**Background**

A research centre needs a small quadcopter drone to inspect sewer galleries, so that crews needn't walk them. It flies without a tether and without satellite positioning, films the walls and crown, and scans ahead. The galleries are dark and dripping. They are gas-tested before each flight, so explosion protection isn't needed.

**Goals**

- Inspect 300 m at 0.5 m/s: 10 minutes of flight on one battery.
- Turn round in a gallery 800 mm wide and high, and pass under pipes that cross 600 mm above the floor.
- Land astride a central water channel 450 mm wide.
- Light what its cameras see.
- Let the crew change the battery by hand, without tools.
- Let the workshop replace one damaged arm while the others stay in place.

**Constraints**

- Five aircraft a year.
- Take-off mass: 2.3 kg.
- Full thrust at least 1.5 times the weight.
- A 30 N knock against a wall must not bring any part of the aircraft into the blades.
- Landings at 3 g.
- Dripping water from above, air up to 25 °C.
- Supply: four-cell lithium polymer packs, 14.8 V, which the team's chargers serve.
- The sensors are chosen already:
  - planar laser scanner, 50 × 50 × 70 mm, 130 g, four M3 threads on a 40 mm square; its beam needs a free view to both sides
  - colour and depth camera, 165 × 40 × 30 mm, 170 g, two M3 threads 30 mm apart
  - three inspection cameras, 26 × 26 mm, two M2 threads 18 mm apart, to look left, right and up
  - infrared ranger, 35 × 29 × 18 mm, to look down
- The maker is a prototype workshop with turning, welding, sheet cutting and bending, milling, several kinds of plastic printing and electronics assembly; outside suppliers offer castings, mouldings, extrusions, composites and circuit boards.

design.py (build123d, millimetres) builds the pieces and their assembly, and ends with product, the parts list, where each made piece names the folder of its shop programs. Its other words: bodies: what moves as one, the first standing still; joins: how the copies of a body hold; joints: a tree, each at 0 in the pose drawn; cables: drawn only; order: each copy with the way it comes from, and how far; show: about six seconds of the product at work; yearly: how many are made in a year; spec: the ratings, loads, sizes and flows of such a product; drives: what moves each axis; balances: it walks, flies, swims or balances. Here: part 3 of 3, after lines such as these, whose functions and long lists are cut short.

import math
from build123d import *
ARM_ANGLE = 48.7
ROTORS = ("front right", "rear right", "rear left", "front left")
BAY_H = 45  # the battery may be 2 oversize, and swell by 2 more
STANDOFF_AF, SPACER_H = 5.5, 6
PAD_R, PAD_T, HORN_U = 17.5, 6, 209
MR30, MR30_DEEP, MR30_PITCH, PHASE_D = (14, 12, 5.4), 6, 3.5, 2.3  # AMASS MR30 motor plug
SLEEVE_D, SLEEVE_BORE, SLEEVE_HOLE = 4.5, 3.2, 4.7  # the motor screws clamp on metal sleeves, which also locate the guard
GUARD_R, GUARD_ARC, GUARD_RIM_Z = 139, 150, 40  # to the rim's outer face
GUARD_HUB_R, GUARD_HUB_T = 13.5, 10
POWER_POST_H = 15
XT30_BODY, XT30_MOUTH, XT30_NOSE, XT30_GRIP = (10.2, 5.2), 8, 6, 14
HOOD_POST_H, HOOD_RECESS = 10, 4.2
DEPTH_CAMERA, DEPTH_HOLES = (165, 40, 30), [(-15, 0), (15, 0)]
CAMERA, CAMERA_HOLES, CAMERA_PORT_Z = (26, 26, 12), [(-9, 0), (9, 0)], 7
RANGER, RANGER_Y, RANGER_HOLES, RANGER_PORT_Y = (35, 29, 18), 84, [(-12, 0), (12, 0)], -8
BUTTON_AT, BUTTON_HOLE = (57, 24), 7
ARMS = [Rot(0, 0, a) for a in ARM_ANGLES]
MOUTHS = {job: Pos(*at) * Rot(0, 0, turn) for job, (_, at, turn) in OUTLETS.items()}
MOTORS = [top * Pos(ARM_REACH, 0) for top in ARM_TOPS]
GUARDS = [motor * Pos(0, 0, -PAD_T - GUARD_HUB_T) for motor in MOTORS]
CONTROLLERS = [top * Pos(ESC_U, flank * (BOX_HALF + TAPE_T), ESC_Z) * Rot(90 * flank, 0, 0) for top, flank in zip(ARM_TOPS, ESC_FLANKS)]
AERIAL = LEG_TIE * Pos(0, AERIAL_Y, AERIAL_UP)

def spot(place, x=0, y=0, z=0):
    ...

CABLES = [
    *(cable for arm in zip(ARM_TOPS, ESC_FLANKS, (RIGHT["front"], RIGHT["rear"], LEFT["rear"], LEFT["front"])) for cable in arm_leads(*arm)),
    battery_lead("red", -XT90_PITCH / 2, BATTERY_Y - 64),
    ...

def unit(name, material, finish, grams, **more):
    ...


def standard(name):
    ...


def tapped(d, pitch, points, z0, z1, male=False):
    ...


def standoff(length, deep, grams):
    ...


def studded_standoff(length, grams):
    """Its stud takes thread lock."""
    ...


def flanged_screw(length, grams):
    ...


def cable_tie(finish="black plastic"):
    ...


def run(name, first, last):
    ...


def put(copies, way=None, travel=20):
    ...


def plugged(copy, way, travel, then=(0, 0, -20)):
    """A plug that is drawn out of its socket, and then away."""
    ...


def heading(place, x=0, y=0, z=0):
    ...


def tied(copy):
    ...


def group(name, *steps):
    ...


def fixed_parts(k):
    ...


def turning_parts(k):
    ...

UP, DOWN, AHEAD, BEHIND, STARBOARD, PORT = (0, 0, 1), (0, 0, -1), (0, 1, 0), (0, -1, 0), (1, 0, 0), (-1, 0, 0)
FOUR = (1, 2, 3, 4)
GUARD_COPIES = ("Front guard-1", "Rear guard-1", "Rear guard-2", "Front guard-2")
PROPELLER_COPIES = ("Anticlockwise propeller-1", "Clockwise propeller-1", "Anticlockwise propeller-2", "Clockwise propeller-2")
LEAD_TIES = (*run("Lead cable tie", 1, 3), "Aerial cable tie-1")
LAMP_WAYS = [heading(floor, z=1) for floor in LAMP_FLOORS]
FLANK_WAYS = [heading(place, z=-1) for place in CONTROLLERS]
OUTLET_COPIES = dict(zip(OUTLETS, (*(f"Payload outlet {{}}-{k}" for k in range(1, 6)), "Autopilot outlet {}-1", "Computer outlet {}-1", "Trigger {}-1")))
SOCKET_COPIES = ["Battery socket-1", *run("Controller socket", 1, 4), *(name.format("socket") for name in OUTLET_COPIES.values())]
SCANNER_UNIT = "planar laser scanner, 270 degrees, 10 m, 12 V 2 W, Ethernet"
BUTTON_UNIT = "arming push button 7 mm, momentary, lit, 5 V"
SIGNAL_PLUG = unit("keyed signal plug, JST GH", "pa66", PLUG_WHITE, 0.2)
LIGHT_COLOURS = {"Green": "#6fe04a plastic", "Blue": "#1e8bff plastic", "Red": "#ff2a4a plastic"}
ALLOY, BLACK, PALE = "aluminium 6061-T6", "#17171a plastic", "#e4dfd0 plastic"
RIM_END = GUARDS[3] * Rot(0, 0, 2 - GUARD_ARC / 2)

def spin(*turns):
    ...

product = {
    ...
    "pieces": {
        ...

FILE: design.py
        "Laser scanner window": unit(SCANNER_UNIT, "PC", "#141030 plastic", 16),
        "Laser scanner cap": unit(SCANNER_UNIT, "PC", "#2c2e3c plastic", 6),
        "Depth camera": unit("colour and depth camera, 8 m, USB, 5 V 2.5 W", "ABS", BLACK, 170, threads=tapped(3, 0.5, DEPTH_HOLES, 0, 6)),
        "Inspection camera": unit("cased board camera with M12 fisheye lens, USB, 5 V 1 W", "ABS", BLACK, 18, threads=tapped(2, 0.4, CAMERA_HOLES, 0, 5)),
        "Infrared ranger": unit("infrared time-of-flight ranger, 14 m, 12 V 0.6 W", "ABS", BLACK, 10, threads=tapped(2, 0.4, RANGER_HOLES, 0, -5)),
        "Radio receiver": unit("radio control receiver 2.4 GHz, 5 V", "ABS", BLACK, 8),
        "Network aerial": unit("sleeve dipole aerial 2.4 and 5 GHz, on a 1.1 mm coaxial lead", "brass", BLACK, 1),
        "Arming button": unit(BUTTON_UNIT, "PC", "#d8203c plastic", 2, threads=tapped(BUTTON_HOLE, 0.75, [(0, 0)], 0, -9, True)),
        "Arming button nut": unit("panel nut M7 x 0.75, thin", "brass", "nickel", 0.8, threads=tapped(BUTTON_HOLE, 0.75, [(0, 0)], 0, 2)),
        "Buzzer": unit("self-adhesive piezo buzzer 13 mm, 5 V", "brass", "brass", 2),
        "USB plug": unit("right-angle USB A plug, moulded on its cable", "PVC", BLACK, 4),
        "Ethernet plug": unit("right-angle RJ45 plug, moulded on its cable", "PVC", BLACK, 4),
        **dict.fromkeys(("Computer plug", "Autopilot plug", "Camera plug", "Depth camera plug", "Ranger plug", "Receiver plug"), SIGNAL_PLUG),
        "Computer supply plug": unit("keyed latching supply plug, 2 poles at 2 mm, 4.7 A", "pa66", BLACK, 0.2),
        **dict.fromkeys(("Inner cable tie", "Outer cable tie", "Lead cable tie", "Leg cable tie"), cable_tie()),
        "Aerial cable tie": cable_tie(PALE),
        "Plate standoff": standoff(BAY_H, 8, 2.9),
        "Board standoff": standoff(POWER_POST_H, POWER_POST_H / 2, 0.8),
        **dict.fromkeys(("Computer standoff", "Cover standoff"), studded_standoff(SPACER_H, 0.5)),
        "Hood standoff": studded_standoff(HOOD_POST_H, 0.7),
        "Motor screw sleeve": unit(f"round spacer {SLEEVE_D} x {SLEEVE_BORE} x {GUARD_HUB_T + PAD_T}, aluminium", ALLOY, "aluminium", 0.35),
        **dict.fromkeys(("Arm insert", "Foot insert", "Nose insert", "Bracket insert"), {"bought": "INSERT M3x6"}),
        **dict.fromkeys(("Arm screw, thread lock", "Standoff screw, thread lock", "Board standoff screw, thread lock", "Nose screw, thread lock", "Bracket screw, thread lock", "Scanner screw, thread lock"), standard("ISO7380 M3x8")),
        **dict.fromkeys(("Leg screw, thread lock", "Depth camera screw, nylon patch", "Ranger bracket screw, thread lock"), flanged_screw(12, 0.9)),
        "Clip screw, thread lock": flanged_screw(16, 1.1),
        **dict.fromkeys(("Cover screw, nylon patch", "Hood screw, nylon patch"), flanged_screw(6, 0.6)),
        "Motor screw, thread lock": flanged_screw(20, 1.25),
        **dict.fromkeys(("Camera screw, nylon patch", "Ranger screw, nylon patch", "Lamp board screw, nylon patch"), standard("ISO4762 M2x6")),
        "Lamp screw, thread lock": standard("ISO7380 M3x6"),
        **dict.fromkeys(("Computer standoff nut", "Ranger nut"), standard("CLINCH M3")),
        "Propeller washer": standard("ISO7089 M5"),
        "Propeller nut": standard("ISO7040 M5"),
    },
    "bodies": {"frame": ["Lower plate-1"],
               **{f"{name} rotor": [*turning_parts(k), propeller, f"Propeller washer-{k}", f"Propeller nut-{k}"] for k, name, propeller in zip(FOUR, ROTORS, PROPELLER_COPIES)}},
    "joins": [
        *([f"Arm insert-{k + 1}", f"Arm-{k % 16 // 4 + 1}", "press"] for k in range(32)),
        *([f"Motor screw sleeve-{k + 1}", f"Arm-{k // 4 + 1}", "glue"] for k in range(16)),
        *([f"Foot insert-{k}", f"Leg-{k}", "press"] for k in FOUR),
        *([f"Nose insert-{k}", "Nose bracket-1", "press"] for k in FOUR),
        *([f"Bracket insert-{k}", f"Camera bracket-{(k + 1) // 2}", "press"] for k in FOUR),
        *([f"{nut}-{k}", plate, "press"] for nut, plate in (("Ranger nut", "Lower plate-1"), ("Computer standoff nut", "Upper plate-1")) for k in (1, 2)),
        *([f"Skid clip-{k}", f"Skid rod-{rod}", "clamp"] for k, rod in zip(FOUR, (1, 2, 2, 1))),
        *([f"Controller tape-{k}", f"{held}-{k}", "glue"] for k in FOUR for held in ("Arm", "Speed controller")),
        *([f"{tie} cable tie-{k}", f"Arm-{k}", "tie"] for k in FOUR for tie in ("Inner", "Outer")),
        *([tie, f"Arm-{k}", "tie"] for k, tie in zip(FOUR, LEAD_TIES)),
        *(["Leg cable tie-1", held, "tie"] for held in ("Leg-2", "Network aerial-1")),
        *(["Battery strap-1", held, "tie"] for held in ("Battery-1", "Lower plate-1")),
        *(["Battery tail strap-1", plate, "tie"] for plate in ("Lower plate-1", "Upper plate-1")),
        *([soft, "Lower plate-1", "glue"] for soft in run("Battery pad", 1, 2) + run("Battery bumper", 1, 2)),
        *([socket, "Power board-1", "solder"] for socket in SOCKET_COPIES),
        *([f"Damper-{k}", plate, "snap"] for k in FOUR for plate in ("Upper plate-1", "Autopilot tray-1")),
        *([f"Deck grommet-{k}", "Upper plate-1", "snap"] for k in FOUR),
        *([f"Cable clip-{k}", "Upper plate-1", "glue"] for k in (1, 2)),
        *([tape, held, "glue"] for tape in run("Autopilot tape", 1, 2) for held in ("Autopilot tray-1", "Autopilot-1")),
        *(["Receiver tape-1", held, "glue"] for held in ("Lower plate-1", "Radio receiver-1")),
        ["Buzzer-1", "Upper plate-1", "glue"],
        # The computer comes with its heat sink and lights on it
        ["Computer heat sink-1", "Computer-1", "glue"],
        *([f"{colour} LED-1", "Computer-1", "solder"] for colour in LIGHT_COLOURS),
        *([f"{colour} light pipe-1", "Computer hood-1", "glue"] for colour in LIGHT_COLOURS),
        *([f"Lamp window-{k}", f"Lamp body-{k}", "glue"] for k in (1, 2, 3)),  # silicone sealant, which gives as the lamp warms
        *([f"Lamp grommet-{k}", f"Lamp body-{k}", "press"] for k in (1, 2, 3)),
        ["Battery plug-1", "Battery socket-1", "press"],
        *([f"Controller plug-{k}", f"Controller socket-{k}", "press"] for k in FOUR),
        *([name.format("plug"), name.format("socket"), "press"] for name in OUTLET_COPIES.values()),
        *([f"Motor plug-{k}", f"Speed controller-{k}", "press"] for k in FOUR),
        *([plug, "Computer ports-1", "press"] for plug in (*run("USB plug", 1, 2), "Ethernet plug-1")),
        *([plug, "Computer-1", "press"] for plug in ("Computer supply plug-1", *run("Computer plug", 1, 3))),
        *([plug, "Autopilot-1", "press"] for plug in run("Autopilot plug", 1, 11)),
        *([f"Camera plug-{k}", f"Inspection camera-{k}", "press"] for k in (1, 2, 3)),
        ["Depth camera plug-1", "Depth camera-1", "press"],
        ["Ranger plug-1", "Infrared ranger-1", "press"],
        ["Receiver plug-1", "Radio receiver-1", "press"],
    ],
    "joints": [{"name": f"{name} rotor", "type": "hinge", "on": "frame", "moves": f"{name} rotor", "at": list(motor.position), "axis": list(UP)} for name, motor in zip(ROTORS, MOTORS)],
    # Direct drives: 9,300 rpm at full power
    "drives": [{"joint": f"{name} rotor", "by": [f"Motor stator-{k}", f"Motor bell-{k}"], "rated": 0.13, "peak": 0.19, "speed": 55800, "brake": False} for k, name in zip(FOUR, ROTORS)],
    "balances": True,
    "cables": CABLES,
    "order": [
        put(["Lower plate-1"]),
        put(run("Ranger nut", 1, 2), UP),
        put(run("Plate standoff", 1, 4), UP),
        put(run("Standoff screw, thread lock", 1, 4), DOWN),
        put(run("Board standoff", 1, 4), DOWN),
        put(run("Board standoff screw, thread lock", 1, 4), UP),
        group("nose", put(["Nose bracket-1"]), put(run("Nose insert", 1, 2), UP), put(run("Nose insert", 3, 4), DOWN)),
        put(["@nose"], UP),
        put(run("Nose screw, thread lock", 3, 4), DOWN),
        *(step for k, way in ((1, STARBOARD), (2, PORT)) for step in (
            group(f"side camera {k}", put([f"Camera bracket-{k}"]), put(run("Bracket insert", 2 * k - 1, 2 * k), DOWN), put([f"Inspection camera-{k}"], way),
                  put(run("Camera screw, nylon patch", 2 * k - 1, 2 * k), [-v for v in way]), put([f"Camera plug-{k}"], BEHIND)),
            put([f"@side camera {k}"], UP, 40))),
        put(run("Bracket screw, thread lock", 1, 4), DOWN),
        group("ranger", put(["Ranger bracket-1"]), put(["Infrared ranger-1"], DOWN), put(run("Ranger screw, nylon patch", 1, 2), UP), put(["Ranger plug-1"], UP)),
        put(["@ranger"], DOWN),
        put(run("Ranger bracket screw, thread lock", 1, 2), DOWN),
        put([*run("Battery pad", 1, 2), *run("Battery bumper", 1, 2), "Receiver tape-1"], UP, 50),
        put(["Radio receiver-1"], UP, 50),
        put(["Receiver plug-1"], BEHIND, 8),
        *(step for k in FOUR for step in (
            group(f"arm {k}", put([f"Arm-{k}"]), put(run("Arm insert", 4 * k - 3, 4 * k), UP), put(run("Arm insert", 4 * k + 13, 4 * k + 16), DOWN),
                  put(run("Motor screw sleeve", 4 * k - 3, 4 * k), UP), put(fixed_parts(k) + turning_parts(k), UP),
                  put([GUARD_COPIES[k - 1]], DOWN, 50), put(run("Motor screw, thread lock", 4 * k - 3, 4 * k), DOWN, 25),
                  put([f"Controller tape-{k}"], FLANK_WAYS[k - 1]), put([f"Speed controller-{k}"], FLANK_WAYS[k - 1]),
                  plugged(f"Motor plug-{k}", heading(ARMS[k - 1], 1), MR30_DEEP + 1, heading(CONTROLLERS[k - 1], z=-20)),
                  tied(f"Inner cable tie-{k}"), tied(f"Outer cable tie-{k}"), tied(LEAD_TIES[k - 1])),
            put([f"@arm {k}"], UP, 90),
            group(f"leg {k}", put([f"Leg-{k}"]), put([f"Foot insert-{k}"], DOWN)),
            put([f"@leg {k}"], DOWN, 40),
            put(run("Leg screw, thread lock", 4 * k - 3, 4 * k), DOWN))),
        group("power", put(["Power board-1"]), put(SOCKET_COPIES, UP)),
        put(["@power"], DOWN, 30),
        put(run("Cover standoff", 1, 4), DOWN),
        *(group(f"lamp {k}", put([f"Lamp body-{k}"]), put([f"Lamp grommet-{k}"], [-v for v in way]), put([f"Thermal pad-{k}"], way), put([f"Lamp board-{k}"], way),
                put(run("Lamp board screw, nylon patch", 2 * k - 1, 2 * k), way), put([f"Lamp window-{k}"], way)) for k, way in enumerate(LAMP_WAYS, 1)),
        group("deck", put(["Upper plate-1"]), put(run("Computer standoff nut", 1, 2), DOWN), put(run("Deck grommet", 1, 4) + run("Cable clip", 1, 2), UP),
              put(["Inspection camera-3"], UP), put(run("Camera screw, nylon patch", 5, 6), DOWN), put(["Camera plug-3"], BEHIND),
              *(put([f"@lamp {k}"], UP, 30) for k in (1, 2, 3)), put(run("Lamp screw, thread lock", 1, 6), DOWN),
              put(["Laser scanner-1", "Laser scanner window-1", "Laser scanner cap-1"], UP, 30), put(run("Scanner screw, thread lock", 1, 4), DOWN),
              put(["Arming button-1"], UP), put(["Arming button nut-1", "Buzzer-1"], DOWN),
              put(run("Computer standoff", 1, 2), UP), put(run("Damper", 1, 4), UP)),
        put(["@deck"], UP, 60),
        put(run("Arm screw, thread lock", 1, 16) + run("Nose screw, thread lock", 1, 2) + run("Standoff screw, thread lock", 5, 6) + run("Computer standoff", 3, 4), UP),
        put(["Autopilot tray-1"], UP, 70),
        put(run("Autopilot tape", 1, 2), UP, 70),
        put(["Autopilot-1", "Autopilot LED-1"], UP, 70),
        put(["Computer-1", "Computer ports-1", "Computer heat sink-1", "Green LED-1", "Blue LED-1", "Red LED-1"], UP, 30),
        put(run("Hood standoff", 1, 4), UP),
        put(["Computer supply plug-1", *run("Computer plug", 1, 3), *run("Autopilot plug", 1, 6)], STARBOARD),
        put(["Ethernet plug-1", *run("USB plug", 1, 2), *run("Autopilot plug", 7, 11)], PORT),
        group("hood", put(["Computer hood-1"]), put([f"{colour} light pipe-1" for colour in LIGHT_COLOURS], BEHIND)),
        put(["@hood"], UP, 40),
        put(run("Hood screw, nylon patch", 1, 4), UP),
        put(["Depth camera-1"], AHEAD, 80),
        put(run("Depth camera screw, nylon patch", 1, 2), DOWN),
        put(["Depth camera plug-1"], BEHIND, 10),
        put(["Network aerial-1"], heading(AERIAL, y=-1)),
        tied("Leg cable tie-1"),
        # Every lead now hangs down to the power board, whose sockets are open to the hand; the cover goes on after them
        *(plugged(f"Controller plug-{k}", heading(arm, 1), XT30_NOSE + 0.5) for k, arm in zip(FOUR, ARMS)),
        *(plugged(name.format("plug"), heading(MOUTHS[job], y=1), 8) for job, name in OUTLET_COPIES.items()),
        put(["Belly cover-1"], DOWN, 40),
        put(run("Cover screw, nylon patch", 1, 4), DOWN),
        *(step for k, clips in ((1, (1, 4)), (2, (2, 3))) for step in (
            group(f"skid {k}", put([f"Skid rod-{k}"]), put([f"Skid clip-{clips[0]}"], STARBOARD, 190), put([f"Skid clip-{clips[1]}"], PORT, 190)),
            put([f"@skid {k}"], DOWN))),
        put(run("Clip screw, thread lock", 1, 4), DOWN),  # drawn up until the rod holds; the slit stays partly open
        put(["Battery-1"], BEHIND, 160),
        tied("Battery strap-1"),
        tied("Battery tail strap-1"),
        put(list(PROPELLER_COPIES), UP, 30),
        put(run("Propeller washer", 1, 4), UP),
        put(run("Propeller nut", 1, 4), UP),
        put(["Battery plug-1"], BEHIND),
    ],
    "show": [{"light": True, "seconds": 0.5},
             {"move": spin(2, 2, 2, 2), "seconds": 1.2},
             {"move": spin(8, 8, 8, 8), "seconds": 1.5, "steady": True},
             {"move": spin(13, 15, 15, 13), "seconds": 1.5, "steady": True},
             {"move": spin(20, 20, 22, 18), "seconds": 1.5, "steady": True}],
    "spec": {"grams": 2300, "size": [570, 609, 224], "volts": 14.8, "watts": 560, "run_hours": 0.17, "ambient": 25,
             "loads": [{"on": "Motor base-1", "newtons": 11, "way": list(UP)},
                       {"on": "Front guard-1", "newtons": 30, "way": list(PORT), "at": list(spot(GUARDS[0] * Rot(0, 0, -ARM_ANGLE), GUARD_R, 0, GUARD_RIM_Z))},
                       {"on": "Front guard-2", "newtons": 30, "way": list(heading(RIM_END, -1)), "at": list(spot(RIM_END, GUARD_R, 0, GUARD_RIM_Z))},
                       {"on": "Lower plate-1", "newtons": 76, "way": list(DOWN)}]},
}
